Subject: Air shower for our gowning-room entrance

We run several cleanrooms to ISO class 5. Staff carry in dust on their gowns, so we want a walk-through air shower for one person at a time, with a door at each end. We expect to take 120 a year across our sites, at a works cost of no more than £7,000 each.

The booth stands on levelled screed in a recess 1900 mm wide, under a 2400 mm ceiling. With doors shut it may be 1600 mm deep over everything. Once it stands, we can reach it only from its two ends and from inside. It must come in through a 900 mm wide doorway and weigh no more than 550 kg.

Each user, with bag, weighs up to 130 kg. We need 600 mm of clear way through each door, and no sill above 5 mm. A shift of 30 must pass in 20 minutes. Blowing time should be adjustable from 5 to 60 s.

The air should leave at 20 m/s or more, in a direction that we can set by hand, 15 degrees each way. We stock H14 filters of 610 x 610 x 120 mm and washable panel filters of 690 x 450 x 50 mm, and the booth must use these.

The cleanroom is kept 15 Pa above the gowning room. The doors must still shut themselves, and open with no more than 60 N. Only one may open at a time, but a stop button, the fire alarm (a volt-free break contact) or a power failure must free both.

Power is 415 V three-phase with neutral and earth, through a 16 A five-pin IEC 60309 connector. We wipe everything with 70% isopropanol.

Our sheet-metal contractor will build it. He has no budget for press tools or injection moulds.

**Design reasoning**

**Air first, because it sizes everything**

The brief asks for 20 m/s, but filters clog, so I start at 25 m/s. Sixteen jets of 30 mm bore, eight a side, need 16 x 0.000707 m² x 25 m/s = 0.283 m³/s, or about 1020 m³/h. The jets alone cost ½ x 1.2 x 25² = 375 Pa. I allow 250 Pa for a clean H14 filter and 125 Pa for the panel filter and ducts, 750 Pa in all. The last two are estimates to be tested.

One stock H14 filter could carry all the air, but its resistance rises about in step with flow. It would take 500 Pa, and the total would be 1000 Pa. Two filters, each with its own blower, keep each loop at 510 m³/h and 750 Pa.

Where do the blowers go? Over the chamber, the 2400 ceiling leaves 340 mm above a 2060 ceiling line. That might just hold them, but each blower with its motor is 14.5 kg to lift overhead, and the air would still need ducts down both sides. So I put one complete loop in a cabinet on each side. The blower stands low behind a return grille, and the upright filter is above it, behind the nozzles. Each cabinet is 450 wide and the chamber 800, which makes 1700. But for its switches, the left cabinet is the right one turned half round.

A complete booth, 1000 deep and 1700 wide, won't pass a 900 doorway. It therefore travels as two cabinets, a roof, a floor and two doors.

**Keeping dirty air out of the clean side**

A bulkhead 620 up parts suction from pressure. Above it, a filter wall stands 290 behind the chamber wall's face. The filter and its squeezed gasket take 124 of that, and the rest is room for clamps, nozzles and the air between them. The pocket is 614 x 612 for the 610 filter. Clamps squeeze its gasket from 6 to 4 mm, and their studs stand in nuts on the frame round the filter, so the filter wall has no hole but the filter's.

The pressure space behind it can't be coated or sealed once the cabinet is welded shut. I leave an opening of 870 x 1260 in the side panel and screw a cover over it, on sealant, before delivery. Nothing behind that cover needs service, so the recess walls do no harm. Filters and blowers come out through the chamber wall.

All-stainless cabinets would suit the wiping, but the price rules them out. Shells are 1.2 mm DC01 steel, powder-coated, on 40 x 60 x 2 tube posts. Stainless 304 goes where shoes, hands and aiming would wear paint: floor, pulls, switch plates and nozzles.

**Nozzles and blowers**

Fixed slots would be cheaper, but couldn't be aimed. Each nozzle is a hollow ball of 35 mm radius in a dished seat. A sponge ring behind it seals and holds the aim. The jet's reaction, 1.2 x 0.000707 x 25² = 0.5 N, acts through the ball's centre and doesn't turn it. Sixteen a booth is 1920 a year. With moulds excluded, I spin balls, seats and cups from 1 mm stainless on turned formers.

Each wheel is 200 mm across and 80 wide, on the shaft of a 550 W, 2800 rpm motor. The air itself takes 0.142 m³/s x 750 Pa = 106 W. The margin is for a forward-curved wheel, whose load climbs when a panel is off. Four rubber mounts of 42 N/mm under 14.5 kg give √(168000/14.5)/2π = 17 Hz, which passes about 15% of the unbalance at 47 Hz.

**Doors that lock, yet always let go**

A sliding leaf wide enough for the 800 opening would run about 340 past the 450 cabinet and make the booth some 2040 wide. An inward-swinging one would sweep the user. The doors swing outward.

The leaf is 791 x 2074, and 15 Pa on it makes 24.6 N x 0.396 m = 9.7 N m. Seals and hinges need about 5.7 N m. A bought hydraulic closer set to 17 N m covers both; 16 would leave only 0.6 to spare. Opening against it takes about 29 N m, or 40 N at the pull, 0.73 m from the hinge.

A shot bolt could jam with the door under load. A holding magnet lets go when its current breaks, so I use one of 2700 N on each door. Its screws are the lowest thing overhead. Cabinets 2090 high leave 2006 under them; at 1990 it would be 1906, and a tall user could hurt his head. Both stop buttons and the fire alarm break the feed of magnets and blower contactor directly, whatever the controller does.

Each leaf is two 0.8 mm steel skins bonded on paper honeycomb, 45 thick and double glazed. A 20 x 40 x 1.5 tube in the hinge edge carries all four hinges. With 200 N at the pull of a fully open door I estimate 105 MPa in it, still to be tested.

A self-supporting floor would make a step. Mine is a 2 mm stainless sheet lying on the screed, and an automatic seal drops on to it as each door shuts.

**Electrics overhead**

The switchgear hangs face down in the 150 mm roof, behind a ceiling flap that also carries the lamp. Three torque hinges of 4 N m hold the flap's 9 N m at any angle. The roof cover stays on during service.

**Making and building it**

At 120 booths a year, nearly everything is laser cut and folded. Tubes are sawn and drilled in jigs. Flat sponge gaskets are cut from sheet, one kind with a knife die. Window sections, pane gaskets and door seals need extrusion dies, but no moulds. Filters, motors, wheels, closers, hinges, magnets, switches and switchgear are bought.

The order is: weld the cabinets, coat them, seal the seams, and fit the side covers. Wire the risers and shut their hatches, then fit blowers, filters and nozzle panels. On site, stand the right cabinet, lay the floor, bring up the left cabinet and bolt them together. Bolt on the roof, hang in the switchgear, connect it, and fit the flap. Hang the doors and close the cover.

**Check against the brief**

- Width: met, 1705 of 1900 over screw heads. Height: met, 2243 of 2400. Depth: met, 1434 of 1600 over the closer arms.
- Doorway: met. A cabinet is under 500 wide with its fittings, and the roof goes through on edge.
- Mass: met on paper. My design estimate is 410 kg, and a sum with all fittings comes near 470, of 550. To be weighed.
- Access from ends and inside: met for service. At erection the roof has to be bolted down and closed from above, reaching in from the ends.
- Clear way: met, 710 at 90 degrees, past the lock's armature. Sill: met, 2 mm.
- User's weight: met. 130 kg is 1275 N; the floor is rated for 1500 N and lies on screed.
- Shift of 30: to be tested. Each door takes 5 s to close, and the next user can't enter until the exit is shut. With blowing 15, settling 3 and walking about 7, that makes 35 s, against 40 allowed. Blowing time: met, 2 to 99 s.
- Jet speed: not shown yet. On paper it is 25 m/s with clean filters and 22 m/s at the filter-change mark. The mark stands at 350 Pa, which leaves 400 Pa for nozzles and ducts instead of 500, so 25 x √0.8 = 22 m/s. A mark at 500 Pa would leave 250, and so 25 x √0.5 = 18 m/s. The lower mark uses up filters sooner. But 20 m/s needs 500 x 0.64 = 320 Pa, so dust in the panel filter may add only 80. Its washing interval, and a blower curve with 750 Pa static at 510 m³/h, must be settled before release. To be tested with clean filters, and with both filters dirty.
- Aim: met, 22.5 degrees each way. Stock filters: met, in pockets of 614 x 612 and 694 x 454. Class 5 air: filter seats to be leak-tested.
- Self-closing at 15 Pa: to be tested. On paper only 1.6 N m is to spare. If it fails, the spring goes up, at 2.3 N on the pull per N m.
- Opening force: about 53 N at the exit, with 15 Pa against the leaf. To be tested.
- Release: met in the circuit. One door at a time: magnets and door contacts are wired, but the controller's program isn't in the model yet. Both to be proved on the first booth.
- Supply: met, 2.9 A. Wiping: met on paper by powder coat, stainless and filled seams. The plastic faces of lamp, gauges, timer and switches are to be tested.
- No press tools or moulds: met, but for one gasket's knife die, which the buyer has to allow.
- Cost: not costed. Painted steel, repeated cabinets and bought mechanisms serve it. A priced parts list has to be set against the £7,000.

Two weak spots remain. The lowest jets, 770 up, reach down to about 600 at the middle of the chamber, so lower legs get little direct air. That stays open: the buyer must say whether they need a lower row. And the 157 mm above the roof makes erection tight. The switchgear, 118 deep with its plate, has 39 to spare on its way in; whether it can be hung there and the roof be closed has to be tried. If not, it must be hung before the roof is lifted.

design.py (build123d, millimetres) builds the pieces and their assembly, and ends with product, the parts list, where each made piece names the folder of its shop programs. Its other words: bodies: what moves as one, the first standing still; joins: how the copies of a body hold; joints: a tree, each at 0 in the pose drawn; stops: copies that meet at the end of a range; loops: pins that close a linkage; order: each copy with the way it comes from, and how far; show: about six seconds of the product at work; carries: the load of its use; yearly: how many are made in a year; spec: the ratings, loads, sizes and flows of such a product; drives: what moves each axis; tools: tool points with their payload; harnesses: wires and cables with their ends, holds and runs, cut to length. Part 1 of 6:

FILE: design.py
"""Cleanroom air shower for one person: two blower cabinets, a roof case, a floor and two self-closing doors.

But for its switches, the left cabinet is the right one turned half round, and so is the exit door the entry door.
Cabinets and floor lie flat on the cleanroom's levelled screed, bedded in sealant, and the cabinets are anchored to it.
"""

import math

from build123d import *


# ---- Booth
WIDTH, HEIGHT = 1700, 2240
DEPTH = 1000
CABINET_W, ROOF_H = 450, 150
CABINET_H = HEIGHT - ROOF_H
WALL_X = WIDTH / 2 - CABINET_W  # the chamber's wall
CABINET_X = WALL_X + CABINET_W / 2
END_Y = DEPTH / 2
SKIN, PANEL, PLATE = 1.2, 1.5, 2  # sheet gauges
BACKING = {5: 5, 8: 8}  # thickness of a tapped plate by its thread
PLUG_WELD = 8
CLEAR = {3: 3.4, 4: 4.5, 5: 5.5, 6: 6.6, 8: 9}
CLINCH = {4: 5.4, 5: 6.4}  # holes for self-clinching nuts
WELD_NUT_HOLE, WELD_NUT_H = 10.5, 5.6  # for the pilot of a DIN 929 M8 nut, and its height as welded
STUD_D = 5  # M5 is the largest flush-head stud that clinches in 1.2 sheet
WELD_STUD, STUD_FLANGE, STUD_FLANGE_HOLE = (4, 10), (5.5, 1.4), 6.5  # ISO 13918 size 4, its weld flange at the highest, and the hole that takes that
WASHER_T = 1.6  # ISO 7089 M8
SERRATED = {5: (5.3, 10, 0.6), 6: (6.4, 11, 0.7), 8: (8.4, 15, 0.8)}  # DIN 6798 A lock washers, pressed flat: bore, outside and thickness
PANEL_R = 5  # corners of screwed panels and of their openings


def grid(us, vs):
    return [(u, v) for v in vs for u in us]


def row(count, pitch, middle=0):
    return [middle + (k - (count - 1) / 2) * pitch for k in range(count)]


def rim(us, vs):
    """The places of a grid that lie on its border."""
    return [(u, v) for u, v in grid(us, vs) if u in (us[0], us[-1]) or v in (vs[0], vs[-1])]


def polar(radius, degrees):
    return radius * math.cos(math.radians(degrees)), radius * math.sin(math.radians(degrees))


def ring(count, diameter, start=0):
    return [polar(diameter / 2, start + 360 * k / count) for k in range(count)]


# ---- Cabinet. On the inner wall u runs toward the latch end and v up from the floor
COLUMN_W, COLUMN_D, COLUMN_WALL = 40, 60, 2
COLUMN_X, COLUMN_Y = WALL_X + SKIN + COLUMN_W / 2, END_Y - SKIN - COLUMN_D / 2
JAMB_RETURN, SIDE_RETURN, FLANGE, CORNER_R = 55, 30, 20, 2 * SKIN
BULKHEAD_Z = 620
PLENUM_H = CABINET_H - SKIN - BULKHEAD_Z
PLENUM_Z = BULKHEAD_Z + PLENUM_H / 2
FILTER_WALL = 290  # behind the inner wall
PARTITION_U = 347
PARTITION_W = FILTER_WALL - SKIN
BEAD = 6  # legs of the sealant fillets
RIB_W, RIB_H, RIB_FOOT = 40, 20, 15
ZED_H, ZED_FOOT, ZED_LIP = 30, 18, 15
WALL_RIB_L, SIDE_RIB_L, COVER_RIB_L, PANEL_RIB_L, PANEL_RIB_H = 900, 850, 920, 600, 25
SUCTION_RIB, FILTER_RIBS = 200, [915, 1645]
SIDE_OPENING, SIDE_LAND, SIDE_BED = (870, 1260), 30, 0.5  # over the pressure plenum; the cover's lap, and its bed of sealant
SIDE_ROWS, SIDE_HOLE = row(6, 258), 5
SIDE_SCREWS, SIDE_RIBS = rim(row(5, 225), SIDE_ROWS), SIDE_ROWS[1:-1]
STOP_SIZE, STOP_WALL = 20, 1.5
TUBE_GAP, PLUG_LIP, PLUG_L = 1, 0.8, 12  # at the ends of door stops and lintels
SOLE_BAR, SOLE_Y = (440, 50), row(2, 760)
ANCHOR_X, ANCHOR_HOLE = row(2, 240), 11
ROOF_BOLTS, ROOF_BOLT_HOLE, LIFTING_PLATE = grid(row(2, 360), row(2, 600)), 10, (70, 70)
RISER = (-65, -420)  # cable way, from the cabinet's middle
RISER_D, GROMMET_D, BUSH_D = 60, 50, 12  # the grommets pass a cabinet's plug
MOTOR_GLAND, SENSOR_GLAND, MOTOR_GLAND_HOLE, SENSOR_GLAND_HOLE = (-59, -420), (-115, -429), 16.5, 12.5
BRACKET_W, BRACKET_REACH, BRACKET_TIP, BRACKET_WEB = 20, 78, -43, 50  # tip and web from the middle bridge
TIE_SLOT, TIE_PITCH = (3, 7), 14
TIE_BRIDGES, TIE_SLOTS = row(5, TIE_PITCH), row(6, TIE_PITCH)
BRACKET_X = CABINET_X + MOTOR_GLAND[0] - TIE_BRIDGES[-1]  # the outer bridges are in line with the bulkhead's glands
BRACKET_Z, BRACKET_Y = row(5, 260, 1280), row(4, -140, -145)  # cable brackets in the riser, and under the bulkhead
MAINS_CABLE_D, MOTOR_CABLE_D, SENSOR_CABLE_D = 9.6, 8, 4.3
TAPS, TAP_HOLE, TAP_WAY, TAP_H = grid([-65, 145], [0]), 8.2, 22, 14  # pressure taps after and before the HEPA filter
EARTH_U, EARTH_Z = -70, 1870

# ---- Filters and inner panels
HEPA, HEPA_T, HEPA_RIM, HEPA_GASKET = 610, 120, 20, 4  # standard 610 x 610 filter; its 6 mm gasket as squeezed
HEPA_FACE = (HEPA - 2 * HEPA_RIM,) * 2
HEPA_Z, FILTER_PLAY = 1280, 2  # room beside a filter in its welded and coated pocket; filters are made 0 to 3 under their size
CLAMP_T, CLAMP_W, CLAMP_TOE, CLAMP_HEEL, CLAMP_R = 5, 30, 30, 30, 6
CLAMP_STUD_L, STUD_GAP = 145, 1  # the stud ends short of the filter wall
ANGLE_FOOT, STUD_OUT, STUD_U = 25, 15, row(2, 500)
STUD_WELDS = row(2, 50)  # plug welds on both sides of each stud
FLARE_L, FLARE = 10, 30  # lead-in of the angles round the filter: length and degrees
FRAME_W, FRAME_H, FRAME_Z = HEPA + 2 * FILTER_PLAY, HEPA + FILTER_PLAY, HEPA_Z + FILTER_PLAY / 2  # inside the angles round the filter
SHELF, HEAD_ANGLE, GUIDE = (FRAME_W + 2 * ANGLE_FOOT, 100), (FRAME_W + 2 * ANGLE_FOOT, 35), (FRAME_H, 35)  # length and reach
CLAMP_STUDS = grid(STUD_U, row(2, FRAME_H + 2 * STUD_OUT, FRAME_Z))
PREFILTER_W, PREFILTER_H, PREFILTER_T, PREFILTER_RIM, PREFILTER_LAND = 690, 450, 50, 15, 12
PREFILTER_FACE = (PREFILTER_W - 2 * PREFILTER_RIM, PREFILTER_H - 2 * PREFILTER_RIM)
PULL_TABS, PULL_TAB, FINGER_D = row(2, 400), (32, 40), 22
RETURN_W, RETURN_H, RETURN_Z = PREFILTER_W + 2 * FILTER_PLAY, PREFILTER_H + 4, 305  # higher than the filter's diagonal, so that it tips out
GRILLE_W, GRILLE_H = 750, 510
GRILLE_SCREWS = rim(row(3, 362), row(3, 242))
GRILLE_SLOTS, SLOT_L, SLOT_W = grid(row(9, 72), row(23, 18)), 60, 8
OPENING_W, OPENING_H, GASKET_W = 640, 1180, 30
GASKET_SLEEVE, GASKET_HOLE = 8, 7.7  # the sponge grips its spacer sleeves
GASKET_T, GASKET_GAP = 5, 3  # soft sponge (8 kPa at a third) as cut, and the gap that squeezes it
PANEL_SCREWS = rim(row(5, 168), row(7, 202))
HANGERS, HANGER_HOLE, HANGER_D, HANGER_L = grid(row(2, 504), [PANEL_SCREWS[-1][1]]), 11, 6, 10  # ISO 7379 shoulder screws
HANGER_LIFT = (HANGER_HOLE - HANGER_D) / 2
GRIP_CENTRES, GRIP_D, GRIP_REACH, GRIP_BEND, GRIP_TAP = 120, 10, 30, 12, 10
HATCH_W, HATCH_H, HATCH_U, HATCH_Z = 90, 1080, -60, HEPA_Z  # wholly in front of the HEPA filter
HATCH_SCREWS = rim(row(2, HATCH_W + GASKET_W), row(7, 185))

# ---- Nozzle
NOZZLE_U, NOZZLE_PITCH, NOZZLE_V = row(2, 400), 310, -45  # the lowest row stands just over the return grille
NOZZLES = grid(NOZZLE_U, row(4, NOZZLE_PITCH, NOZZLE_V))
PANEL_RIBS = row(3, NOZZLE_PITCH, NOZZLE_V)
GRIPS, GRIP_SCREWS = grid(NOZZLE_U, [NOZZLE_V]), grid(NOZZLE_U, row(2, GRIP_CENTRES, NOZZLE_V))
JET_D, BALL_R, SPUN, SPOUT, BALL_MOUTH = 30, 35, 1, 36, 38
NOZZLE_D, NOZZLE_HOLE, SEAT_R, SEAT_DEPTH = 120, 92, 27.5, 14
NOZZLE_STUDS = ring(3, 106, 90)
NOZZLE_SWING = 22.5
BALL_DEPTH = SEAT_DEPTH + math.sqrt(BALL_R**2 - SEAT_R**2)
LINER_BORE, LINER_CORD, LINER_BACK, LINER_SQUEEZE, CUP_BORE = 62, 6, 15, 0.9, 64  # the sponge ring is squeezed so much from each side

# ---- Blower, about the wheel's axis
BLOWER_X = 630
BLOWER_RAIL_L, BLOWER_RAIL_W, RAIL_H = 300, 50, 30
MOUNT_D, MOUNT_H = 25, 30  # 14.5 kg on four mounts of 42 N/mm: 17 Hz, which passes 15% of the unbalance at 47 Hz
STOOL_T, STOOL_H, STOOL_W, STOOL_L, STOOL_Y, STOOL_TOE = 3, 140, 160, 220, 90, 18
MOUNT_X, MOUNT_Y = row(2, 160), row(2, 220)
MOTOR_H, SPIGOT_D, SHAFT_D, SHAFT_L, KEY_W = 71, 70, 14, 30, 5  # IEC 71 B34
MOTOR_FACE_SCREWS, MOTOR_FEET = ring(4, 85, 45), grid(row(2, 112), row(2, 90))
BLOWER_Z = SKIN + RAIL_H + MOUNT_H + STOOL_H + MOTOR_H
SCROLL_W, SCROLL_LAND = 96, 6
SCROLL_TOP, SCROLL_GROWTH = 120, 20  # radius of the spiral at its top, and its growth in a quarter turn
TONGUE_X, TONGUE_Y, TONGUE_R, OUTLET_Y = 88, 68, 10, 150
OUTLET_W = SCROLL_TOP + 3 * SCROLL_GROWTH - TONGUE_X
OUTLET_X = TONGUE_X + OUTLET_W / 2
OUTLET_RIM, OUTLET_MOUTH = (OUTLET_W + 2 * FLANGE, SCROLL_W + 2 * FLANGE, 4), (OUTLET_W, SCROLL_W, 1)  # with their corner radii
DUCT = 100
OUTLET_T = 3
COLLAR_T, COLLAR_GAP = 15, 9.5  # soft sponge as cut, and the gap between the two flanges that squeeze it; the blower settles by 3 here
DUCT_AT = (BLOWER_X + OUTLET_X - CABINET_X, -PLATE - SCROLL_W / 2)
DUCT_Z = BLOWER_Z + OUTLET_Y + 2 * OUTLET_T + COLLAR_GAP
DUCT_L = BULKHEAD_Z - SKIN - DUCT_Z
WHEEL_D, WHEEL_EYE, WHEEL_W, WHEEL_GAP = 200, 164, 80, 8
BLADES, BLADE_T, BLADE_R, BLADE_CENTRE, BLADE_START, BLADE_ARC = 32, 1, 11, (87, 11), -110, 100
HUB_D, HUB_L, HUB_FLANGE_D, HUB_FLANGE, KEYWAY = 32, 31, 64, 4, 2.3
HUB_SEAT = WHEEL_GAP + PANEL
BELL_BORE, BELL_D, BELL_DEPTH = 156, 240, 13
BELL_SCREWS = ring(3, 225)
GUARD_RINGS, GUARD_SPOKE = row(7, 11, 53), 4
MOTOR_BOX, MOTOR_BOX_H, MOTOR_BOX_TOP, MOTOR_BOX_Z = 80, 57, 107, -70  # terminal box
BOX_ROOM, BOX_DEPTH, BOX_ENTRY, BOX_LID, BOX_TAP = (64, 52), 36, 15, 3, 10
BOX_SCREWS, BOX_STUDS, BOX_POST = grid(row(2, 68), row(2, 68)), grid(row(4, 14), [-18]), 19  # studs U1, V1, W1 and earth

# ---- Floor
FLOOR_UPSTAND, FLOOR_INSET, FLOOR_BOLT_Z, FLOOR_BOLTS = 45, 5, 31, row(3, 350)
FLOOR_SLOT = 15

# ---- Door. On its face x runs to the right and v up from the floor
DOOR_GAP, DOOR_BOTTOM, DOOR_TOP = 4.5, 12, 2086
DOOR_W, DOOR_H = 2 * (WALL_X - DOOR_GAP), DOOR_TOP - DOOR_BOTTOM
DOOR_Z = DOOR_BOTTOM + DOOR_H / 2
DOOR_T, DOOR_SKIN, SKIN_LAP, BOND_LINE = 45, 0.8, 12, 0.8
INNER_W, INNER_H = (size - 2 * (DOOR_SKIN + BOND_LINE) for size in (DOOR_W, DOOR_H))
SEAL_W, SEAL_T, SEAL_BITE = 12, 5, 3  # width, gap to the shut leaf, and how far the leaf bends the lip
STOP_Y = END_Y - DOOR_T - SEAL_T
DROP_L, DROP_W, DROP_H, DROP_FIN, DROP_WALL = 756, 14, 30, 16, 2  # the drop seal's case between the door stops
DROP_STRIP_H, DROP_BITE, DROP_PLAY, PLUNGER_D = 16, 1, 0.1, 5
DROP_LIFT, DROP_ANGLE = DOOR_BOTTOM - PLATE + DROP_BITE, 3  # its strip has lifted when the door is open so many degrees
DROP_SCREWS, DROP_PLATE = grid(row(3, 320), [DOOR_BOTTOM + DROP_H + DROP_FIN / 2]), (50, 30)
WALL_RUN = 2 * (STOP_Y - STOP_SIZE - 1)  # of the chamber's wall between the door stops
WINDOW_W, WINDOW_H, WINDOW_Z, BORDER = 400, 585, 1417, 12
PANE_T, PANE_LAP, PANE_PLAY = 5, 10, 1  # each skin laps its pane all round
PANE_LIP, PANE_EDGE, SPACER_T, SPACER_FOOT = 2, 3, 28, 10
REBATE = PANE_LAP + PANE_EDGE + PANE_PLAY
LIP_SQUEEZE = PANE_LIP - ((DOOR_T - SPACER_T) / 2 - DOOR_SKIN - PANE_T) / 2
HINGES, HINGE_L, KNUCKLE_D = [157, 962, 1767, 1940], 102, 14
LEAF_W, LEAF_T, HINGE_PIN = 38, 3, 8
HINGE_SCREWS = [(30, -39), (20, -13), (20, 13), (30, 39)]
STILE_W, STILE_D, STILE_WALL, STILE_L = 20, 40, 1.5, 2060  # tube in the leaf's hinge edge
LEAF_GAP = DOOR_GAP + SKIN + DOOR_SKIN - 2 * LEAF_T
HINGE_X, HINGE_Y = -WALL_X - SKIN + LEAF_T + LEAF_GAP / 2, -END_Y - 7.5
COLUMN_SCREWS = [(-HINGE_Y - COLUMN_Y - y, height + z) for height in HINGES for y, z in HINGE_SCREWS]
COLUMN_PLATE_Y = 12
COLUMN_WELDS = [(COLUMN_PLATE_Y, z) for height in HINGES for z in row(2, 116, height)]
PULL_X, PULL_Z, PULL_CENTRES, PULL_D, ROSE_D = 332, 1248, 250, 19, 26
PULL_WALL, PULL_REACH, PULL_BEND, ROSE_T, FOOT_L = 1.5, 60, 30, 3, 16
PULL_SPACER = (10, 14, DOOR_T - 2 * DOOR_SKIN)  # bore, outside and length
PUSH_PLATE = (80, 310)
PULL_FEET = grid([PULL_X], row(2, PULL_CENTRES, PULL_Z))
LOCK_X, LOCK_L, LOCK_H, LOCK_T, LOCK_SCREWS, LOCK_LEAD = 240, 250, 47, 25, row(2, 180), 110
LOCK_PLATE, LOCK_WELDS = (196, 36), row(2, 120)
ARMATURE_L, ARMATURE_H, ARMATURE_T, ARMATURE_PAD, ARMATURE_PINS = 180, 38, 12, 3, row(2, 130)
PAD_SQUEEZE = 0.5
REED_X, REED_Y, REED_D, REED_L = 300, -END_Y + 20, 11, 22

# ---- Closer, about its spindle
SPINDLE_X, CLOSER_Z = -209, 2057
CLOSER_L, CLOSER_H, CLOSER_SHORT = 184, 44, 66
CLOSER_BASE_L, CLOSER_BASE_H, CLOSER_BASE_T = 220, 48, 4
CLOSER_OUT = 25  # spindle to the leaf
CLOSER_MID = CLOSER_L / 2 - CLOSER_SHORT
CLOSER_SCREWS = grid(row(2, 202, CLOSER_MID), row(2, 18))
CLOSER_BEVEL, BASE_BEVEL = 5, 11
BOSS_D, BOSS_H, BOSS_BEVEL, CAP_D, CAP_H, CAP_ROUND = 30, 7, 1.5, 20, 14, 6
CLOSER_LONG = CLOSER_L - CLOSER_SHORT
END_PLUG_D, ADJUSTER_KEY = 36, 5
VALVES, VALVE_D = grid([20], row(2, 29)) + [(-15, -15)], 5  # closing speed, latching speed and back-check
SPINDLE_D, SPINDLE_PLAY, SPINDLE_TAP, SQUARE = 12, 0.05, 10, 9
DOG_R, DOG_H, DOG_ARC = 16, 18, 60
ARM_L, ARM_W, ARM_T, ARM_DROP, FOREARM_L = 220, 18, 6, 8, 190
ARM_BENDS, ARM_BEND_R = (30, 180), 5
ELBOW_STOP = 5  # degrees by which arm and forearm fall short of a straight line at the door's stop
ARM_HUB_Z, ARM_HUB_H = 31, 15
SPINDLE_TOP = ARM_HUB_Z + ARM_HUB_H - 0.5
EYE_D, EYE_T, PIVOT_D, SLEEVE_D, SLEEVE_L, ROD_L = 18, 9, 8, 14, 110, 110
PIVOT_HEAD_D, PIVOT_HEAD_H, PIVOT_HEAD_R = 14, 4, 3
CLIP_GROOVE_D, CLIP_GROOVE_W, CLIP_T = 6, 0.75, 0.7  # DIN 6799
SLEEVE_TAP, SLEEVE_TAPER, SLEEVE_FLAT, FLAT_BLEND = 34, 10, 28, 5
SHOE_X, SHOE_L, SHOE_H, SHOE_OUT, SHOE_SCREWS = -83, 57, 16, 18, row(2, 42)
SHOE_Z, SHOE_R = 2101, 3
ARM_Z = CLOSER_Z + ARM_HUB_Z + ARM_HUB_H
LUG_Z = ARM_Z - ARM_DROP  # underside of the arm's far end and of the shoe's lug

# ---- Door station
STATION_W, STATION_H, STATION_Z, FASCIA_W, FASCIA_H = 94, 55, 1405, 76, 43
KEYS, KEY_D = row(2, 26), 16
STATION_R, STATION_BEVEL, FASCIA_PLAY = 2, 1, 0.2
FASCIA_SEAT, FASCIA_SEAT_R = (FASCIA_W + 2 * FASCIA_PLAY, FASCIA_H + 2 * FASCIA_PLAY), STATION_R + FASCIA_PLAY
STATION_T, STATION_WINDOW, STATION_WINDOW_R, STATION_STUDS, KEY_HOLE, KEY_TRAVEL = 4, (50, 26), 4, row(2, 64), 12.2, 1.5
SOCKET_D, SOCKET_L, SOCKET_ROOM = 6, 7, 8  # the studs' push-in sockets

# ---- Control plate in the chamber, stop button and isolator on the clean side
SWITCH_U, CONTROL_Z, BEAM_Z, EXIT_STOP_Z = 394, 1385, 580, 1280
CONTROL_PLATE, CONTROL_OPENING, CONTROL_SCREWS = (66, 330), (52, 280), grid([0], row(2, 304))
STOP_V, KEY_V, SIGNAL_V, BUZZER_V, TIMER_V = -105, -40, 0, 35, 95  # from the plate's middle
SWITCH_HOLE, TIMER_HOLE, STOP_TRAVEL = 22.3, 45, 4  # IEC 60947-5-1 and IEC 61554 cut-outs
BARREL_L, SENSOR_L, STOP_BACK, TIMER_L, TIMER_PITCH = 24, 45, 40, 65, 5
STOP_TABS, STOP_TAB = grid(row(2, 9), row(2, 9)), (2.8, 0.5, 7)
ISOLATOR_Z = 1700  # over the left cable riser, under the inlet; IEC 60204-1 asks 600 to 1900 up
ISOLATOR_PLATE, ISOLATOR_OPENING, ISOLATOR_PLATE_SCREWS = (120, 250), (90, 200), grid(row(2, 90), row(2, 226))
ISOLATOR_FACE, ISOLATOR_T, ISOLATOR_BOX, ISOLATOR_L, ISOLATOR_SCREWS = (90, 116), 4, (66, 80), 70, grid(row(2, 70), row(2, 100))
PADLOCK_AT, PADLOCK_HOLE, HANDLE_W = (28, 22), 7, 10
MAINS_ENTRIES, MAINS_DEPTH, MAINS_WAY_D, MAINS_LOOP = row(2, 34), 40, 28, 75
ISOLATOR_ROOM, ISOLATOR_LID, ISOLATOR_LID_SCREWS = (60, 52, 42), 2, grid([0], row(2, 72))  # terminal room behind the switch
ISOLATOR_POLES = [(x, 20, -MAINS_DEPTH) for x in row(8, 7)]  # load and line terminals, in the room's top wall
MAINS_GLANDS, GLAND_THREAD = grid(MAINS_ENTRIES, [-390]), 8

# ---- Roof and electrics
ROOF_LIP = 30
TRAY_H = ROOF_H - SKIN
ROOF_FLOOR = CABINET_H + SKIN
COVER_X, COVER_Y = WIDTH / 2 - 17, END_Y - 17
COVER_INSET, COVER_R, COVER_HOLE, COVER_RIBS = 2.5, 3, 6, row(2, 270)
LIP_SCREWS, END_SCREWS = grid(row(7, 260), row(2, 2 * COVER_Y)), row(3, 245)
LINTEL_W, LINTEL_H, LINTEL_WALL = 50, 30, 2.5
CEILING_Z = CABINET_H - LINTEL_H
STOP_L = CEILING_Z - PLATE - 2 * TUBE_GAP
LOCK_Y = -END_Y + DOOR_T + ARMATURE_PAD + ARMATURE_T + LOCK_T / 2
LOCK_Z = CEILING_Z - LOCK_H / 2
LAMP, LAMP_BODY, LAMP_H, LAMP_SCREWS = 310, 260, 20, ring(4, 288)
SERVICE_OPENING, FLAP_LAND = (620, 520), 18  # in the ceiling and the roof's floor, under the switchgear
FLAP_L, FLAP_W, FLAP_H = 650, 550, 30
FLAP_Z = CEILING_Z - GASKET_GAP - FLAP_H
FLAP_HINGES, FLAP_AXIS = row(3, 200), 8  # the axis lies so far from the ceiling and from the flap's side
WING_L, WING_W, WING_T, WING_KNUCKLE, WING_PIN, WING_SCREWS = 50, 20, 5, 10, 5, grid([12], row(2, 30))
FLAP_HINGE_X, FLAP_HINGE_Z = -FLAP_L / 2 - FLAP_AXIS, CEILING_Z - FLAP_AXIS
LATCHES, LATCH_D, LATCH_HOLE, LATCH_L, LATCH_SPINDLE = grid([285], row(2, 300)), 16, 16.3, 20, 10
CAM_L, CAM_W, CAM_T, CAM_Z = 40, 22, 4, CEILING_Z + SKIN - FLAP_Z
CAM_RISE, CAM_RAMP = 3, 20  # height and degrees of the ramp round its underside
SUPPLY_X, SUPPLY_Z, SUPPLY_L = -740, 75, 30
SUPPLY_HOLE, SUPPLY_SCREWS, SUPPLY_PINS = 46, grid(row(2, 60), row(2, 60)), ring(5, 26.5, -90)  # IEC 60309 flanged inlet: PE, L1, L2, L3, N
ALARM_X, ALARM_HOLE, ALARM_L, ALARM_NOSE, ALARM_THREAD = 290, 16.3, 14, 12, 8  # IEC 61076-2-101 M12 socket
GAUGE_X, GAUGE_HOLE, GAUGE_L, GAUGE_PORTS = row(2, 1000), 67, 55, row(2, 24)
ROOF_EARTH, COVER_EARTH = (-340, -200), (720, -380)
FLAP_EARTH, FLAP_BOND = (-225, 240), (-225, 195)  # on the flap and under the gear plate, so far from the hinge that the strap clears the opening's edge
FLAP_TIE, PLATE_TIE = (-200, 200), (-200, 160)  # the lamp's cable likewise
LAMP_LEAD, LAMP_BOSS = (60, 115), (20, 30, 8)
SADDLE, SADDLE_BASE, SADDLE_OFF = (12, 10, 7), 2, 11  # tie mount, and how far its saddle stands from its screw
BAY_BRACKET_X, BAY_BRACKET_Y, MOUTH_BRACKET = 580, row(3, 270, -40), (291, 350)  # in the side bays, and before the trunking's four mouths
LUG_L, LUG_T, LUG_R = 20, 1, 2.2
SLING_HOLES, SLING_D = grid(row(2, 680), [25]), 40  # beyond the ends of the gear ledges
WAY_Z = 40  # middle of the cable ways above the roof's underside
GEAR_L, GEAR_D, GEAR_H = 790, 520, 20
GEAR_Z = CABINET_H + 107  # the gear plate's face, which looks down
LEDGE_W = 35
GEAR_STUDS = grid(row(2, 760), row(2, 440))
RAIL_Y, RAIL_L, RAIL_SCREWS = 115, 460, row(3, 215)
DIN_W, DIN_H = 35, 7.5  # EN 60715
DEVICE_L, SHOULDER, POLE_Y, ENTRY_Z = 85, 45, 34, 25
DEVICES = {  # width, height, and terminals on each edge
    "Main breaker": (72, 70, 4), "Control breaker": (18, 70, 1), "Contactor": (45, 90, 5), "Overload relay": (45, 80, 5),
    "Power supply": (54, 58, 3), "Neutral terminal": (6, 48, 1), "Earth terminal": (6, 48, 1), "End clamp": (8, 48, 0)}
RAIL_ROW = ["End clamp", "Earth terminal", "Earth terminal", "Main breaker", "Control breaker", "Neutral terminal", "Contactor", "Earth terminal", "Overload relay",
            "Overload relay", "Earth terminal", "Power supply", "Earth terminal", "Earth terminal", "End clamp"]
ROW_X = 157  # the row begins here and runs to the left
BOARD_L, BOARD_W, BOARD_T, BOARD_R, BOARD_AT = 220, 100, 2, 2, (0, -115)
BOARD_POSTS, BOARD_HOLE, POST_D, POST_H = grid(row(3, 105), row(2, 90)), 3.2, 4.2, 10
BOARD_PLUGS = dict(zip(  # screw terminals along the board's two long edges
    ["buzzer", "exit reed", "exit key", "exit signal", "left beam", "lamp", "right beam", "entry signal", "entry key", "entry reed", "chamber signal", "chamber key",
     "fire alarm", "exit stop", "supply", "stop button", "exit lock", "entry lock", "contactor", "timer", "blower check"],
    grid(row(5, 15, -46.5) + row(7, 13, 51), [-44]) + grid([-92, -76, -60, -40, -20, 18, 36, 58, 80], [44])))
TERMINALS = {  # their nets, from J1 and from pole 1 on
    "supply": ["VIN", "GND"],
    "fire alarm": ["+24V", "STOP_FEED"],
    "exit stop": ["STOP_FEED", "LOCK_LOOP", "STOP_FEED", "COIL_LOOP"],
    "stop button": ["LOCK_LOOP", "LOCK_FEED", "COIL_LOOP", "COIL_FEED"],
    "exit lock": ["LOCK_FEED", "EXIT_LOCK"],
    "entry lock": ["LOCK_FEED", "ENTRY_LOCK"],
    "contactor": ["COIL_FEED", "COIL"],
    "timer": ["+24V", "GND", "TIMER_START", "TIMER_DONE"],
    "exit reed": ["+24V", "EXIT_SHUT"],
    "exit key": ["+24V", "EXIT_KEY"],
    "exit signal": ["+24V", "EXIT_WAIT", "EXIT_GO"],
    "left beam": ["+24V", "GND"],
    "lamp": ["+24V", "LAMP"],
    "right beam": ["+24V", "GND", "BEAM"],
    "entry signal": ["+24V", "ENTRY_WAIT", "ENTRY_GO"],
    "entry key": ["+24V", "ENTRY_KEY"],
    "entry reed": ["+24V", "ENTRY_SHUT"],
    "chamber key": ["+24V", "CHAMBER_KEY"],
    "chamber signal": ["+24V", "CHAMBER_WAIT", "CHAMBER_GO"],
    "buzzer": ["+24V", "BUZZER"],
    "blower check": ["+24V", "RUNNING"],
}
TRUNK_W, TRUNK_X, TRUNK_Y, TRUNK_SLOT, TRUNK_PITCH = 40, 285, row(3, 230), 6, 12.5
TRUNK = (520, 60)  # length and height
TRUNK_SCREWS = grid(RAIL_SCREWS, TRUNK_Y) + grid(row(2, 2 * TRUNK_X), RAIL_SCREWS)
LOOM_SCREWS, LAMP_TIE_SCREW = grid(row(2, 2 * TRUNK_X), RAIL_SCREWS[:1]), (PLATE_TIE[0], -PLATE_TIE[1] - SADDLE_OFF)  # these carry tie mounts
GEAR_NUTS = [*grid(RAIL_SCREWS, [RAIL_Y]), *TRUNK_SCREWS, LAMP_TIE_SCREW]
DIVIDER, DIVIDER_FOOT, DIVIDER_SCREWS = (460, 1.5, 45), 12, grid(RAIL_SCREWS, [0])  # in the middle trunking
RETAINERS = row(2, 21 * TRUNK_PITCH)

LOW = (Align.CENTER, Align.CENTER, Align.MIN)
HIGH = (Align.CENTER, Align.CENTER, Align.MAX)
FLIP = Rot(0, 180, 0)
HALF = Rot(0, 0, 180)
OVERHEAD = Rot(180, 0, 0)
UPRIGHT = Rot(90, 0, 0)  # z toward the viewer, y up


# ---- Closer linkage


def linkage(opening):
    """Spindle, elbow and shoe pivot in plan, with the entry door open by so many degrees."""
    hinge, shoe = Vector(HINGE_X, HINGE_Y), Vector(SHOE_X, -END_Y - SHOE_OUT)
    spindle = hinge + (Vector(SPINDLE_X, -END_Y - CLOSER_OUT) - hinge).rotate(Axis.Z, -opening)
    span = (shoe - spindle).length
    spread = math.degrees(math.acos((ARM_L**2 + span**2 - FOREARM_L**2) / (2 * ARM_L * span)))
    return spindle, spindle + (shoe - spindle).normalized().rotate(Axis.Z, -spread) * ARM_L, shoe


def heading(start, end):
    return math.degrees(math.atan2(end.Y - start.Y, end.X - start.X))


SPINDLE, ELBOW, SHOE = linkage(0)


def full_swing():
    """The door stops with the linkage all but straight, so that it takes a push as a stay and spares the closer."""
    near, far = (pivot - Vector(HINGE_X, HINGE_Y) for pivot in (SPINDLE, SHOE))
    span = (Vector(ARM_L, 0) + polar(FOREARM_L, ELBOW_STOP)).length
    return math.degrees(math.acos((near.length**2 + far.length**2 - span**2) / (2 * near.length * far.length))) - near.get_angle(far)


DOOR_SWING = round(full_swing(), 2)
PINION_TURN = DOOR_SWING + heading(*linkage(DOOR_SWING)[:2]) - heading(SPINDLE, ELBOW)


# ---- Features that many pieces share


def drill(places, diameter, on=Location(), depth=None):
    """Holes at places on a plane of the piece in work: right through, or so deep to each side of the plane."""
    with Locations(*[on * Pos(*place) for place in places]):
        Hole(diameter / 2, depth)


def cut_out(width, height, at=Location(), depth=10, corner=0):
    """A rectangular opening in the piece in work."""
    with BuildSketch(mode=Mode.PRIVATE) as opening:
        RectangleRounded(width, height, corner) if corner else Rectangle(width, height)
    extrude(at * opening.sketch, depth, both=True, mode=Mode.SUBTRACT)


def outline(corners):
    """A sketch through corners (x, y) or (x, y, radius), listed anticlockwise."""
    with BuildSketch(mode=Mode.PRIVATE) as shape:
        Polygon(*[corner[:2] for corner in corners], align=None)
        for x, y, radius in [corner for corner in corners if len(corner) == 3]:
            fillet(shape.vertices().sort_by_distance((x, y, 0))[0], radius)
    return shape.sketch


def folded(points, gauge, radii=None):
    """Section of folded sheet. The points run along one face, the metal lies to their left; inside radii of one gauge."""
    points = [Vector(*point) for point in points]
    normals = [(b - a).normalized().rotate(Axis.Z, 90) for a, b in zip(points, points[1:])]
    near, far = [], []
    for k, point in enumerate(points):
        before, after = normals[max(k - 1, 0)], normals[min(k, len(normals) - 1)]
        other = point + (before + after) * (gauge / (1 + before.dot(after)))
        near.append((point.X, point.Y))
        far.append((other.X, other.Y))
        if 0 < k < len(points) - 1:
            radius, left = radii[k - 1] if radii else gauge, before.cross(after).Z > 0
            near[-1] += (radius + gauge * left,)
            far[-1] += (radius + gauge * (not left),)
    return outline(near + far[::-1])


def flanged(corners, folds, depth, gauge):
    """A flat on z = 0 with a flange folded up beyond each of its edges in folds (anticlockwise, from and to)."""
    with BuildPart(mode=Mode.PRIVATE) as sheet:
        extrude(outline(corners), gauge)
        section = folded([(-gauge, 0), (2 * gauge, 0), (2 * gauge, depth)], gauge)
        for start, end in folds:
            back = Vector(*start) - Vector(*end)
            plane = Plane(end, x_dir=back.rotate(Axis.Z, 90), z_dir=back)
            extrude(plane * section, back.length, dir=back.normalized())
    return sheet.part


def pan(length, width, depth, gauge, side_relief=0, top_relief=0):
    """A tray with four flanges, by its outside sizes; reliefs shorten the side or top flanges at the two top corners."""
    x, y = length / 2 - 2 * gauge, width / 2 - 2 * gauge
    folds = [((-x, -y), (x, -y)), ((x, -y), (x, y - side_relief)), ((x - top_relief, y), (top_relief - x, y)), ((-x, y - side_relief), (-x, -y))]
    return flanged([(-x, -y), (x, -y), (x, y), (-x, y)], folds, depth, gauge)


def hat(top, height, foot, gauge):
    """A hat section across x, standing on its two feet."""
    half = top / 2 - gauge
    left = [(-top / 2 - foot, 0), (-half, 0), (-half, height - gauge)]
    return Plane.YZ * folded(left + [(-y, z) for y, z in reversed(left)], gauge)


def box_section(width, height, wall):
    with BuildSketch(mode=Mode.PRIVATE) as section:
        RectangleRounded(width, height, 1.5 * wall)
        RectangleRounded(width - 2 * wall, height - 2 * wall, 0.5 * wall, mode=Mode.SUBTRACT)
    return section.sketch


def turned(corners):
    """Revolves an outline of (radius, z) about z into the piece in work."""
    revolve(Plane.XZ * outline(corners), Axis.Z)


POINT = math.tan(math.radians(31))  # length of a twist drill's point to its radius
PITCH = {4: 0.7, 5: 0.8, 6: 1, 8: 1.25}


def step_drill(on, *steps):
    """A blind hole down from a plane, by (diameter, depth) from the widest; each step ends in the drill's point."""
    corners = [(0, 0), (steps[0][0] / 2, 0)]
    for (diameter, depth), (smaller, _) in zip(steps, [*steps[1:], (0, 0)]):
        corners += [(diameter / 2, -depth), (smaller / 2, -depth - POINT * (diameter - smaller) / 2)]
    revolve(on * (Plane.XZ * outline(corners[::-1])), on.z_axis, mode=Mode.SUBTRACT)


def tapped(thread, depth):
    """The steps of a blind thread, its core drilled three pitches deeper."""
    return (thread, depth), (round(thread - PITCH[thread], 1), depth + 3 * PITCH[thread])


# ---- Cabinet shell

LEAF_FACE = Location(Plane.YZ)  # hinge leaves and their screws lie square to x


def make_column(hinged=False):
    """Door post; the one at the hinge end is drilled for the hinges and for the plug welds of their plates"""
    with BuildPart() as column:
        extrude(box_section(COLUMN_W, COLUMN_D, COLUMN_WALL), CABINET_H)
        if hinged:
            jamb = Pos(-COLUMN_W / 2, 0) * LEAF_FACE
            drill(COLUMN_SCREWS, CLEAR[5], jamb, 2 * COLUMN_WALL)
            drill(COLUMN_WELDS, PLUG_WELD, jamb, 2 * COLUMN_WALL)
    return column.part


def end_section():
    return folded([(-CABINET_W / 2, JAMB_RETURN), (-CABINET_W / 2, 0), (CABINET_W / 2, 0), (CABINET_W / 2, SIDE_RETURN)], SKIN, [CORNER_R] * 2)


def make_latch_panel(clean_side=False):
    """The cabinet's end that carries the door station, and on the clean side a stop button and the isolator."""
    with BuildPart() as panel:
        extrude(end_section(), CABINET_H)
        station = Pos(0, 0, STATION_Z) * UPRIGHT
        cut_out(*STATION_WINDOW, station, corner=STATION_WINDOW_R)
        drill(grid(STATION_STUDS, [0]), SOCKET_D, station)
        if clean_side:
            drill([(0, EXIT_STOP_Z)], SWITCH_HOLE, UPRIGHT)
            isolator = Pos(0, 0, ISOLATOR_Z) * UPRIGHT
            cut_out(*ISOLATOR_OPENING, isolator, corner=PANEL_R)
            drill(ISOLATOR_PLATE_SCREWS, CLINCH[5], isolator)
    return panel.part


def make_hinge_panel():
    """The cabinet's end that carries a door, with a mortise through the fold for each hinge."""
    with BuildPart() as panel:
        extrude(mirror(end_section(), Plane.YZ, mode=Mode.PRIVATE), CABINET_H, dir=(0, 0, 1))
        for height in HINGES:
            cut_out(2 * LEAF_W + 1, HINGE_L + 1, Pos(CABINET_W / 2, HINGE_Y + END_Y, height) * LEAF_FACE, CORNER_R + 1.5 * SKIN)
    return panel.part


def make_side_panel():
    """Outer wall, lapped under the end panels. The pressure plenum is welded, coated and sealed through its opening"""
    with BuildPart() as panel:
        Box(DEPTH - 2 * (SKIN + CORNER_R), CABINET_H, SKIN, align=(Align.CENTER, Align.MIN, Align.MIN))
        cut_out(*SIDE_OPENING, Pos(0, PLENUM_Z), corner=PANEL_R)
        drill(SIDE_SCREWS, CLINCH[4], Pos(0, PLENUM_Z))
    return panel.part


def make_side_cover(thickness=SKIN):
    """Coated on its own, and screwed on once the plenum's seams have been inspected; nothing behind it needs service"""
    with BuildPart() as cover:
        with BuildSketch():
            RectangleRounded(*[size + 2 * SIDE_LAND for size in SIDE_OPENING], PANEL_R)
        extrude(amount=thickness)
        drill(SIDE_SCREWS, SIDE_HOLE)
    return cover.part


def make_side_sealant():
    """The bed under the side cover's rim and round its screws"""
    with BuildPart() as bed:
        add(make_side_cover(SIDE_BED))
        cut_out(*SIDE_OPENING, corner=PANEL_R)
    return bed.part


def make_inner_wall(switches=False):
    """Chamber wall with the filter and return openings"""
    with BuildPart() as wall:
        Box(DEPTH - 2 * JAMB_RETURN, CABINET_H, SKIN, align=(Align.CENTER, Align.MIN, Align.MAX))
        cut_out(OPENING_W, OPENING_H, Pos(0, HEPA_Z), corner=PANEL_R)
        cut_out(RETURN_W, RETURN_H, Pos(0, RETURN_Z), corner=1)
        drill(PANEL_SCREWS, CLINCH[5], Pos(0, HEPA_Z))
        drill(HANGERS, CLINCH[5], Pos(0, HEPA_Z + HANGER_LIFT))
        drill(GRILLE_SCREWS, CLINCH[5], Pos(0, RETURN_Z))
        drill(grid(FLOOR_BOLTS, [FLOOR_BOLT_Z]), WELD_NUT_HOLE)
        drill([(0, BEAM_Z)], KEY_HOLE)
        if switches:
            cut_out(*CONTROL_OPENING, Pos(SWITCH_U, CONTROL_Z), corner=PANEL_R)
            drill(CONTROL_SCREWS, CLINCH[5], Pos(SWITCH_U, CONTROL_Z))
    return wall.part


def deck():
    """A tray that fills the cabinet's plan, notched round the two columns."""
    inner, outer, end = 3 * SKIN - CABINET_W / 2, CABINET_W / 2 - 4 * SKIN, END_Y - 3 * SKIN
    notch_x, notch_y = SKIN + COLUMN_W - CABINET_W / 2, END_Y - SKIN - COLUMN_D
    half = [(inner, -notch_y), (notch_x, -notch_y), (notch_x, -end), (outer, -end)]
    corners = half + [(x, -y) for x, y in reversed(half)]
    return flanged(corners, [(corners[k], corners[(k + 1) % 8]) for k in (2, 3, 4, 7)], FLANGE, SKIN)


def make_base_pan():
    """Bottom of the cabinet, with holes for the anchors, which shut them on site"""
    with BuildPart() as base:
        add(deck())
        drill(grid(ANCHOR_X, SOLE_Y), ANCHOR_HOLE)
    return base.part


def make_sole_bar():
    """Spans the base from wall to wall; it takes two floor anchors"""
    with BuildPart() as bar:
        add(make_backing_plate(SOLE_BAR, thread=8))
        drill(grid(ANCHOR_X, [0]), ANCHOR_HOLE)
    return bar.part


def make_bulkhead():
    """Parts the suction room from the plenums"""
    with BuildPart() as bulkhead:
        add(deck(), rotation=(180, 0, 0))
        cut_out(OUTLET_W, OUTLET_W, Pos(*DUCT_AT), corner=2)
        drill([MOTOR_GLAND], MOTOR_GLAND_HOLE)
        drill([SENSOR_GLAND], SENSOR_GLAND_HOLE)
    return bulkhead.part


def make_top_deck(isolator=False):
    """Shuts the plenums and takes the roof bolts"""
    with BuildPart() as top:
        add(deck(), rotation=(180, 0, 0))
        drill(ROOF_BOLTS, ROOF_BOLT_HOLE)
        drill(TAPS, TAP_HOLE)
        drill([RISER], RISER_D)
        if isolator:
            drill(MAINS_GLANDS, MOTOR_GLAND_HOLE)
    return top.part


def make_filter_wall():
    """Seat for a 610 x 610 HEPA filter, between the pressure plenum and the clean one; it has no hole but the filter's"""
    with BuildPart() as wall:
        add(pan(DEPTH - 2 * SKIN, PLENUM_H, FLANGE, PANEL, side_relief=FLANGE - 3.5))
        cut_out(*HEPA_FACE, Pos(0, HEPA_Z - PLENUM_Z), corner=2)
    return wall.part


def make_partition():
    """Keeps the cable riser and the backs of the switches out of the clean plenum"""
    with BuildPart() as partition:
        add(pan(PARTITION_W, PLENUM_H, FLANGE, SKIN, side_relief=FLANGE - 3))
        hatch = Pos(HATCH_U, HATCH_Z - PLENUM_Z)
        cut_out(HATCH_W, HATCH_H, hatch, corner=PANEL_R)
        drill(HATCH_SCREWS, CLINCH[5], hatch)
        drill([(EARTH_U, EARTH_Z - PLENUM_Z)], STUD_D)
    return partition.part


def sealant(corners):
    """Lays a fillet in every edge of a plenum with this plan, from the bulkhead up and over the top deck's flanges."""
    with BuildPart(mode=Mode.PRIVATE) as air:
        extrude(outline(corners), PLENUM_H)
        blends = air.faces().filter_by(GeomType.CYLINDER).edges().filter_by(Axis.Z)
        chamfer(air.edges() - blends, BEAD)
    extrude(outline(corners), PLENUM_H)
    add(air.part, mode=Mode.SUBTRACT)
    over_flanges(make_top_deck(), Pos(0, 0, PLENUM_H + SKIN), 2 * SKIN)


def over_flanges(tray, place, groove):
    """The sealant lies on a tray's flanges and does not reach the grooves behind their bends."""
    for shift in (groove, 0):
        add(place * Pos(0, 0, shift) * tray, mode=Mode.SUBTRACT)


SEAT_X = FILTER_WALL - CABINET_W / 2  # the filter wall's clean face, from the cabinet's middle


def make_clean_sealant():
    """Shuts the corner reliefs and seams of the clean plenum, so that no air goes round the filter"""
    wall, end = SKIN - CABINET_W / 2, END_Y - SKIN
    post = [(wall + COLUMN_W, end), (wall + COLUMN_W, end - COLUMN_D, 1.5 * COLUMN_WALL), (wall, end - COLUMN_D)]
    with BuildPart() as beads:
        sealant([(wall, -PARTITION_U), (SEAT_X, -PARTITION_U), (SEAT_X, end), *post])
    return beads.part


def make_plenum_sealant():
    """Keeps the pressure plenum's unfiltered air out of the riser and the room"""
    near, far, end = SEAT_X + PANEL, CABINET_W / 2 - 2 * SKIN, END_Y - SKIN
    with BuildPart() as beads:
        sealant([(near, -end), (far, -end), (far, end), (near, end)])
        over_flanges(make_filter_wall(), Pos(SEAT_X, 0, PLENUM_H / 2) * Location(Plane.YZ), -2 * PANEL)
    return beads.part

def make_suction_sealant(bars=()):
    """Shuts the corners of the base pan or the bulkhead and the gaps round the columns, so that the blower draws no room air"""
    wall, side, end, blend = SKIN - CABINET_W / 2, CABINET_W / 2 - SKIN, END_Y - SKIN, 1.5 * COLUMN_WALL
    post_x, post_y = wall + COLUMN_W, end - COLUMN_D
    half = [(wall + SKIN, -post_y), (post_x, -post_y, blend), (post_x, SKIN - end), (side - 2 * SKIN, SKIN - end)]
    room = outline(half + [(x, -y, *radius) for x, y, *radius in reversed(half)])
    with BuildPart(mode=Mode.PRIVATE) as air:
        extrude(Pos(0, 0, SKIN) * room, FLANGE)
        chamfer(air.edges().group_by(Axis.Z)[0], BEAD)
    with BuildPart() as beads:
        with BuildSketch(Plane.XY.offset(SKIN / 2)):
            for x, y, patch in ((wall, post_y, 2 * blend - 1), (post_x, end, 2 * blend - 1), (side, end, 2 * BEAD)):
                with Locations((x, y), (x, -y)):
                    Rectangle(patch, patch)
            RectangleRounded(2 * side, 2 * end, CORNER_R, mode=Mode.INTERSECT)
            with Locations(*grid([COLUMN_X - CABINET_X], row(2, 2 * COLUMN_Y))):
                RectangleRounded(COLUMN_W, COLUMN_D, blend, mode=Mode.SUBTRACT)
            with Locations((side, 0)):
                Rectangle(2 * SKIN, 2 * (end - CORNER_R), mode=Mode.SUBTRACT)
            add(room)
        extrude(amount=BEAD)
        add([air.part, deck()], mode=Mode.SUBTRACT)
        for y in bars:
            add(Pos(0, y, SKIN) * make_backing_plate(SOLE_BAR, thread=8), mode=Mode.SUBTRACT)
    return beads.part


def make_tray_sealant(depth, gauge):
    """Fills a corner relief of the pre-filter's tray or of the service flap, level with the rim, so that no air goes through it"""
    with BuildPart() as bead:
        Box(2 * gauge, 2 * gauge, depth, align=Align.MIN)
        with Locations((0, 0, 2 * gauge)):
            Box(gauge, gauge, depth, align=Align.MIN, mode=Mode.SUBTRACT)
    return bead.part


def make_joint_sealant(reach, height):
    """Fillet along the chamber's wall, under the ceiling or on the floor's upstand; it leaves dust no crevice"""
    with BuildPart() as bead:
        extrude(Plane.YZ * outline([(0, 0), (height, 0), (0, reach)]), WALL_RUN / 2, both=True)
    return bead.part


def make_cable_bracket():
    """A strip with five bridges for cable ties, so that each cable has its own and no air-tight sheet is pierced"""
    under = BRACKET_REACH - PANEL
    with BuildPart() as bracket:
        extrude(Plane.XZ * folded([(BRACKET_TIP, under), (BRACKET_WEB, under), (BRACKET_WEB, 0), (BRACKET_WEB + FLANGE, 0)], PANEL), BRACKET_W / 2, both=True)
        fillet(bracket.edges().filter_by(Axis.Z).group_by(Axis.X)[0], PANEL_R)
        for x in TIE_SLOTS:
            cut_out(*TIE_SLOT, Pos(x, 0, under), corner=1)
    return bracket.part


def make_rib(length):
    """Hat stiffener on a wide sheet"""
    with BuildPart() as rib:
        extrude(hat(RIB_W, RIB_H, RIB_FOOT, SKIN), length / 2, both=True)
    return rib.part


def make_wall_rib(length):
    """Z stiffener, open to the powder on both sides, since it stands in the air stream"""
    top = ZED_H - SKIN
    with BuildPart() as rib:
        extrude(Plane.YZ * folded([(-ZED_FOOT, 0), (0, 0), (0, top), (ZED_LIP, top)], SKIN), length / 2, both=True)
    return rib.part


def make_panel_rib():
    """An open angle, which the powder reaches all over, since it stands in filtered air"""
    with BuildPart() as rib:
        extrude(Plane.YZ * folded([(-RIB_FOOT, 0), (0, 0), (0, PANEL_RIB_H)], PANEL), PANEL_RIB_L / 2, both=True)
    return rib.part


def make_filter_angle(length, reach, studs=()):
    """One side of the frame that guides the HEPA filter, by a flared edge, and keeps its seat flat between the clamps"""
    onward, outward = polar(FLARE_L, FLARE)
    with BuildPart() as angle:
        extrude(Plane.YZ * folded([(-ANGLE_FOOT, 0), (0, 0), (0, reach), (-outward, reach + onward)], PLATE), length / 2, both=True)
        if studs:
            drill(grid(studs, [-STUD_OUT]), WELD_NUT_HOLE)
            drill([(stud + along, -STUD_OUT) for stud in studs for along in STUD_WELDS], PLUG_WELD)
    return angle.part


def make_prefilter_tray():
    """Pocket for a 690 x 450 x 50 panel filter"""
    with BuildPart() as tray:
        add(pan(RETURN_W + 2 * SKIN, RETURN_H + 2 * SKIN, PREFILTER_T + GASKET_GAP, SKIN))
        cut_out(*PREFILTER_FACE, corner=PANEL_R)
    return tray.part


def make_blower_rail():
    """Takes two rubber mounts"""
    with BuildPart() as rail:
        extrude(hat(BLOWER_RAIL_W, RAIL_H, FLANGE, PLATE), BLOWER_RAIL_L / 2, both=True)
        drill(grid(MOUNT_X, [0]), WELD_NUT_HOLE)
    return rail.part


def make_outlet_duct():
    """From the blower up to the bulkhead"""
    with BuildPart() as duct:
        extrude(box_section(DUCT, DUCT, PLATE), DUCT_L)
    return duct.part


def make_outlet_frame(thickness):
    """Flange of the scroll and of the duct, and the sponge collar between them"""
    with BuildPart() as frame:
        with BuildSketch():
            RectangleRounded(*OUTLET_RIM)
            RectangleRounded(*OUTLET_MOUTH, mode=Mode.SUBTRACT)
        extrude(amount=thickness)
    return frame.part


def make_door_stop():
    """Rebate on the jamb, over the seam of wall and end panel"""
    with BuildPart() as stop:
        extrude(box_section(STOP_SIZE, STOP_SIZE, STOP_WALL), STOP_L)
    return stop.part


def make_tube_plug(width, height, wall):
    """Shuts the end of a door stop or lintel, whose inside the powder does not reach"""
    with BuildPart() as plug:
        with BuildSketch():
            RectangleRounded(width, height, 1.5 * wall)
        extrude(amount=PLUG_LIP)
        extrude(box_section(width - 2 * wall, height - 2 * wall, wall), -PLUG_L)
    return plug.part


def make_floor():
    """Stainless floor with a tongue under each door. It lies on the screed all over: the bolts' slots keep it from hanging on the walls"""
    x, y, fold = WALL_X - 2 * PLATE, END_Y - FLOOR_INSET, WALL_RUN / 2
    with BuildPart() as floor:
        add(flanged([(-x, -y, 2), (x, -y, 2), (x, y, 2), (-x, y, 2)], [((x, -fold), (x, fold)), ((-x, fold), (-x, -fold))], FLOOR_UPSTAND, PLATE))
        with BuildSketch(Plane.YZ), Locations(*grid(FLOOR_BOLTS, [FLOOR_BOLT_Z])):
            SlotOverall(FLOOR_SLOT, CLEAR[8], rotation=90)
        extrude(amount=WALL_X + 1, both=True, mode=Mode.SUBTRACT)
    return floor.part


# ---- Filters, inner panels and nozzles


def make_hepa_frame():
    """Aluminium case of the HEPA filter"""
    with BuildPart() as frame:
        Box(HEPA, HEPA, HEPA_T, align=LOW)
        cut_out(*HEPA_FACE, depth=HEPA_T)
    return frame.part


def make_pleats(width, height, depth, count):
    """Pack of porous medium, drawn as its pleats' walls with the air ways between them open"""
    with BuildPart() as medium:
        with BuildSketch():
            Rectangle(width, height)
            with GridLocations((width - 6) / count, (height - 6) / 3, count, 3):
                Rectangle(0.7 * width / count, height / 3 - 8, mode=Mode.SUBTRACT)
        extrude(amount=depth)
    return medium.part


def make_gasket(width, height, land, thickness, screws=(), hangers=()):
    """Sponge frame round an opening"""
    with BuildPart() as gasket:
        with BuildSketch():
            RectangleRounded(width + 2 * land, height + 2 * land, PANEL_R)
            RectangleRounded(width, height, PANEL_R, mode=Mode.SUBTRACT)
        extrude(amount=thickness)
        if screws:
            drill(screws, GASKET_HOLE)
        if hangers:
            drill(hangers, HANGER_HOLE)
    return gasket.part


def make_filter_clamp():
    """Its toe presses the filter's rim, its heel stands on the filter wall"""
    with BuildPart() as clamp:
        extrude(Plane.YZ * folded([(-CLAMP_TOE, 0), (CLAMP_HEEL, 0), (CLAMP_HEEL, -HEPA_T - HEPA_GASKET)], CLAMP_T, [CLAMP_R]), CLAMP_W / 2, both=True)
        drill([(0, 0)], CLEAR[8])
    return clamp.part


def make_prefilter_frame():
    """Aluminium frame of the washable pre-filter, with two pull tabs under its top rim"""
    with BuildPart() as frame:
        Box(PREFILTER_W, PREFILTER_H, PREFILTER_T, align=LOW)
        chamfer(frame.edges().group_by(Axis.Z)[0], 1.5)
        cut_out(*PREFILTER_FACE, depth=PREFILTER_T)
        with BuildSketch(Plane.XY.offset(PREFILTER_T)), Locations(*grid(PULL_TABS, [(PREFILTER_FACE[1] - PULL_TAB[1]) / 2 + PANEL_R])):
            RectangleRounded(*PULL_TAB, PANEL_R)
            Circle(FINGER_D / 2, mode=Mode.SUBTRACT)
        extrude(amount=-1)
    return frame.part


def make_grille():
    """Return grille; it presses the pre-filter on its gasket and guards the blower"""
    with BuildPart() as grille:
        with BuildSketch():
            RectangleRounded(GRILLE_W, GRILLE_H, PANEL_R)
            with Locations(*GRILLE_SLOTS):
                SlotOverall(SLOT_L, SLOT_W, mode=Mode.SUBTRACT)
            with Locations(*GRILLE_SCREWS):
                Circle(CLEAR[5] / 2, mode=Mode.SUBTRACT)
        extrude(amount=PANEL)
    return grille.part


def make_hatch():
    """Lid on the slot in the partition through which the riser is coated and wired"""
    with BuildPart() as hatch:
        with BuildSketch():
            RectangleRounded(HATCH_W + 2 * GASKET_W, HATCH_H + 2 * GASKET_W, PANEL_R)
        extrude(amount=PANEL)
        drill(HATCH_SCREWS, CLEAR[5])
    return hatch.part


def make_nozzle_panel():
    """Carries eight nozzles. With its screws out it hangs behind the heads of two shoulder screws, and is lifted off by its grips"""
    with BuildPart() as panel:
        with BuildSketch():
            RectangleRounded(OPENING_W + 2 * GASKET_W, OPENING_H + 2 * GASKET_W, PANEL_R)
        extrude(amount=PANEL)
        drill(NOZZLES, NOZZLE_HOLE)
        drill([(u + du, v + dv) for u, v in NOZZLES for du, dv in NOZZLE_STUDS], STUD_FLANGE_HOLE)
        drill(PANEL_SCREWS + GRIP_SCREWS, CLEAR[5])
        drill(HANGERS, HANGER_HOLE)
    return panel.part


def make_panel_grip():
    """Bow handle with tapped feet"""
    half = GRIP_CENTRES / 2
    with BuildPart() as grip:
        with BuildLine(Plane.YZ):
            FilletPolyline((-half, 0), (-half, GRIP_REACH), (half, GRIP_REACH), (half, 0), radius=GRIP_BEND)
        with BuildSketch(), Locations((0, -half)):
            Circle(GRIP_D / 2)
        sweep()
        drill(grid([0], [-half, half]), 5, depth=GRIP_TAP)
    return grip.part


def make_nozzle_seat():
    """Recessed dish; the ball bears on the edge of its hole. Three studs on its back centre the cup, so that no screw faces the chamber"""
    top, floor = SPUN, SPUN - SEAT_DEPTH
    with BuildPart() as seat:
        revolve(Plane.XZ * folded([(NOZZLE_D / 2, top), (NOZZLE_HOLE / 2 - 2, top), (SEAT_R + 4, floor), (SEAT_R, floor)], SPUN, [2, 2]), Axis.Z)
    return seat.part
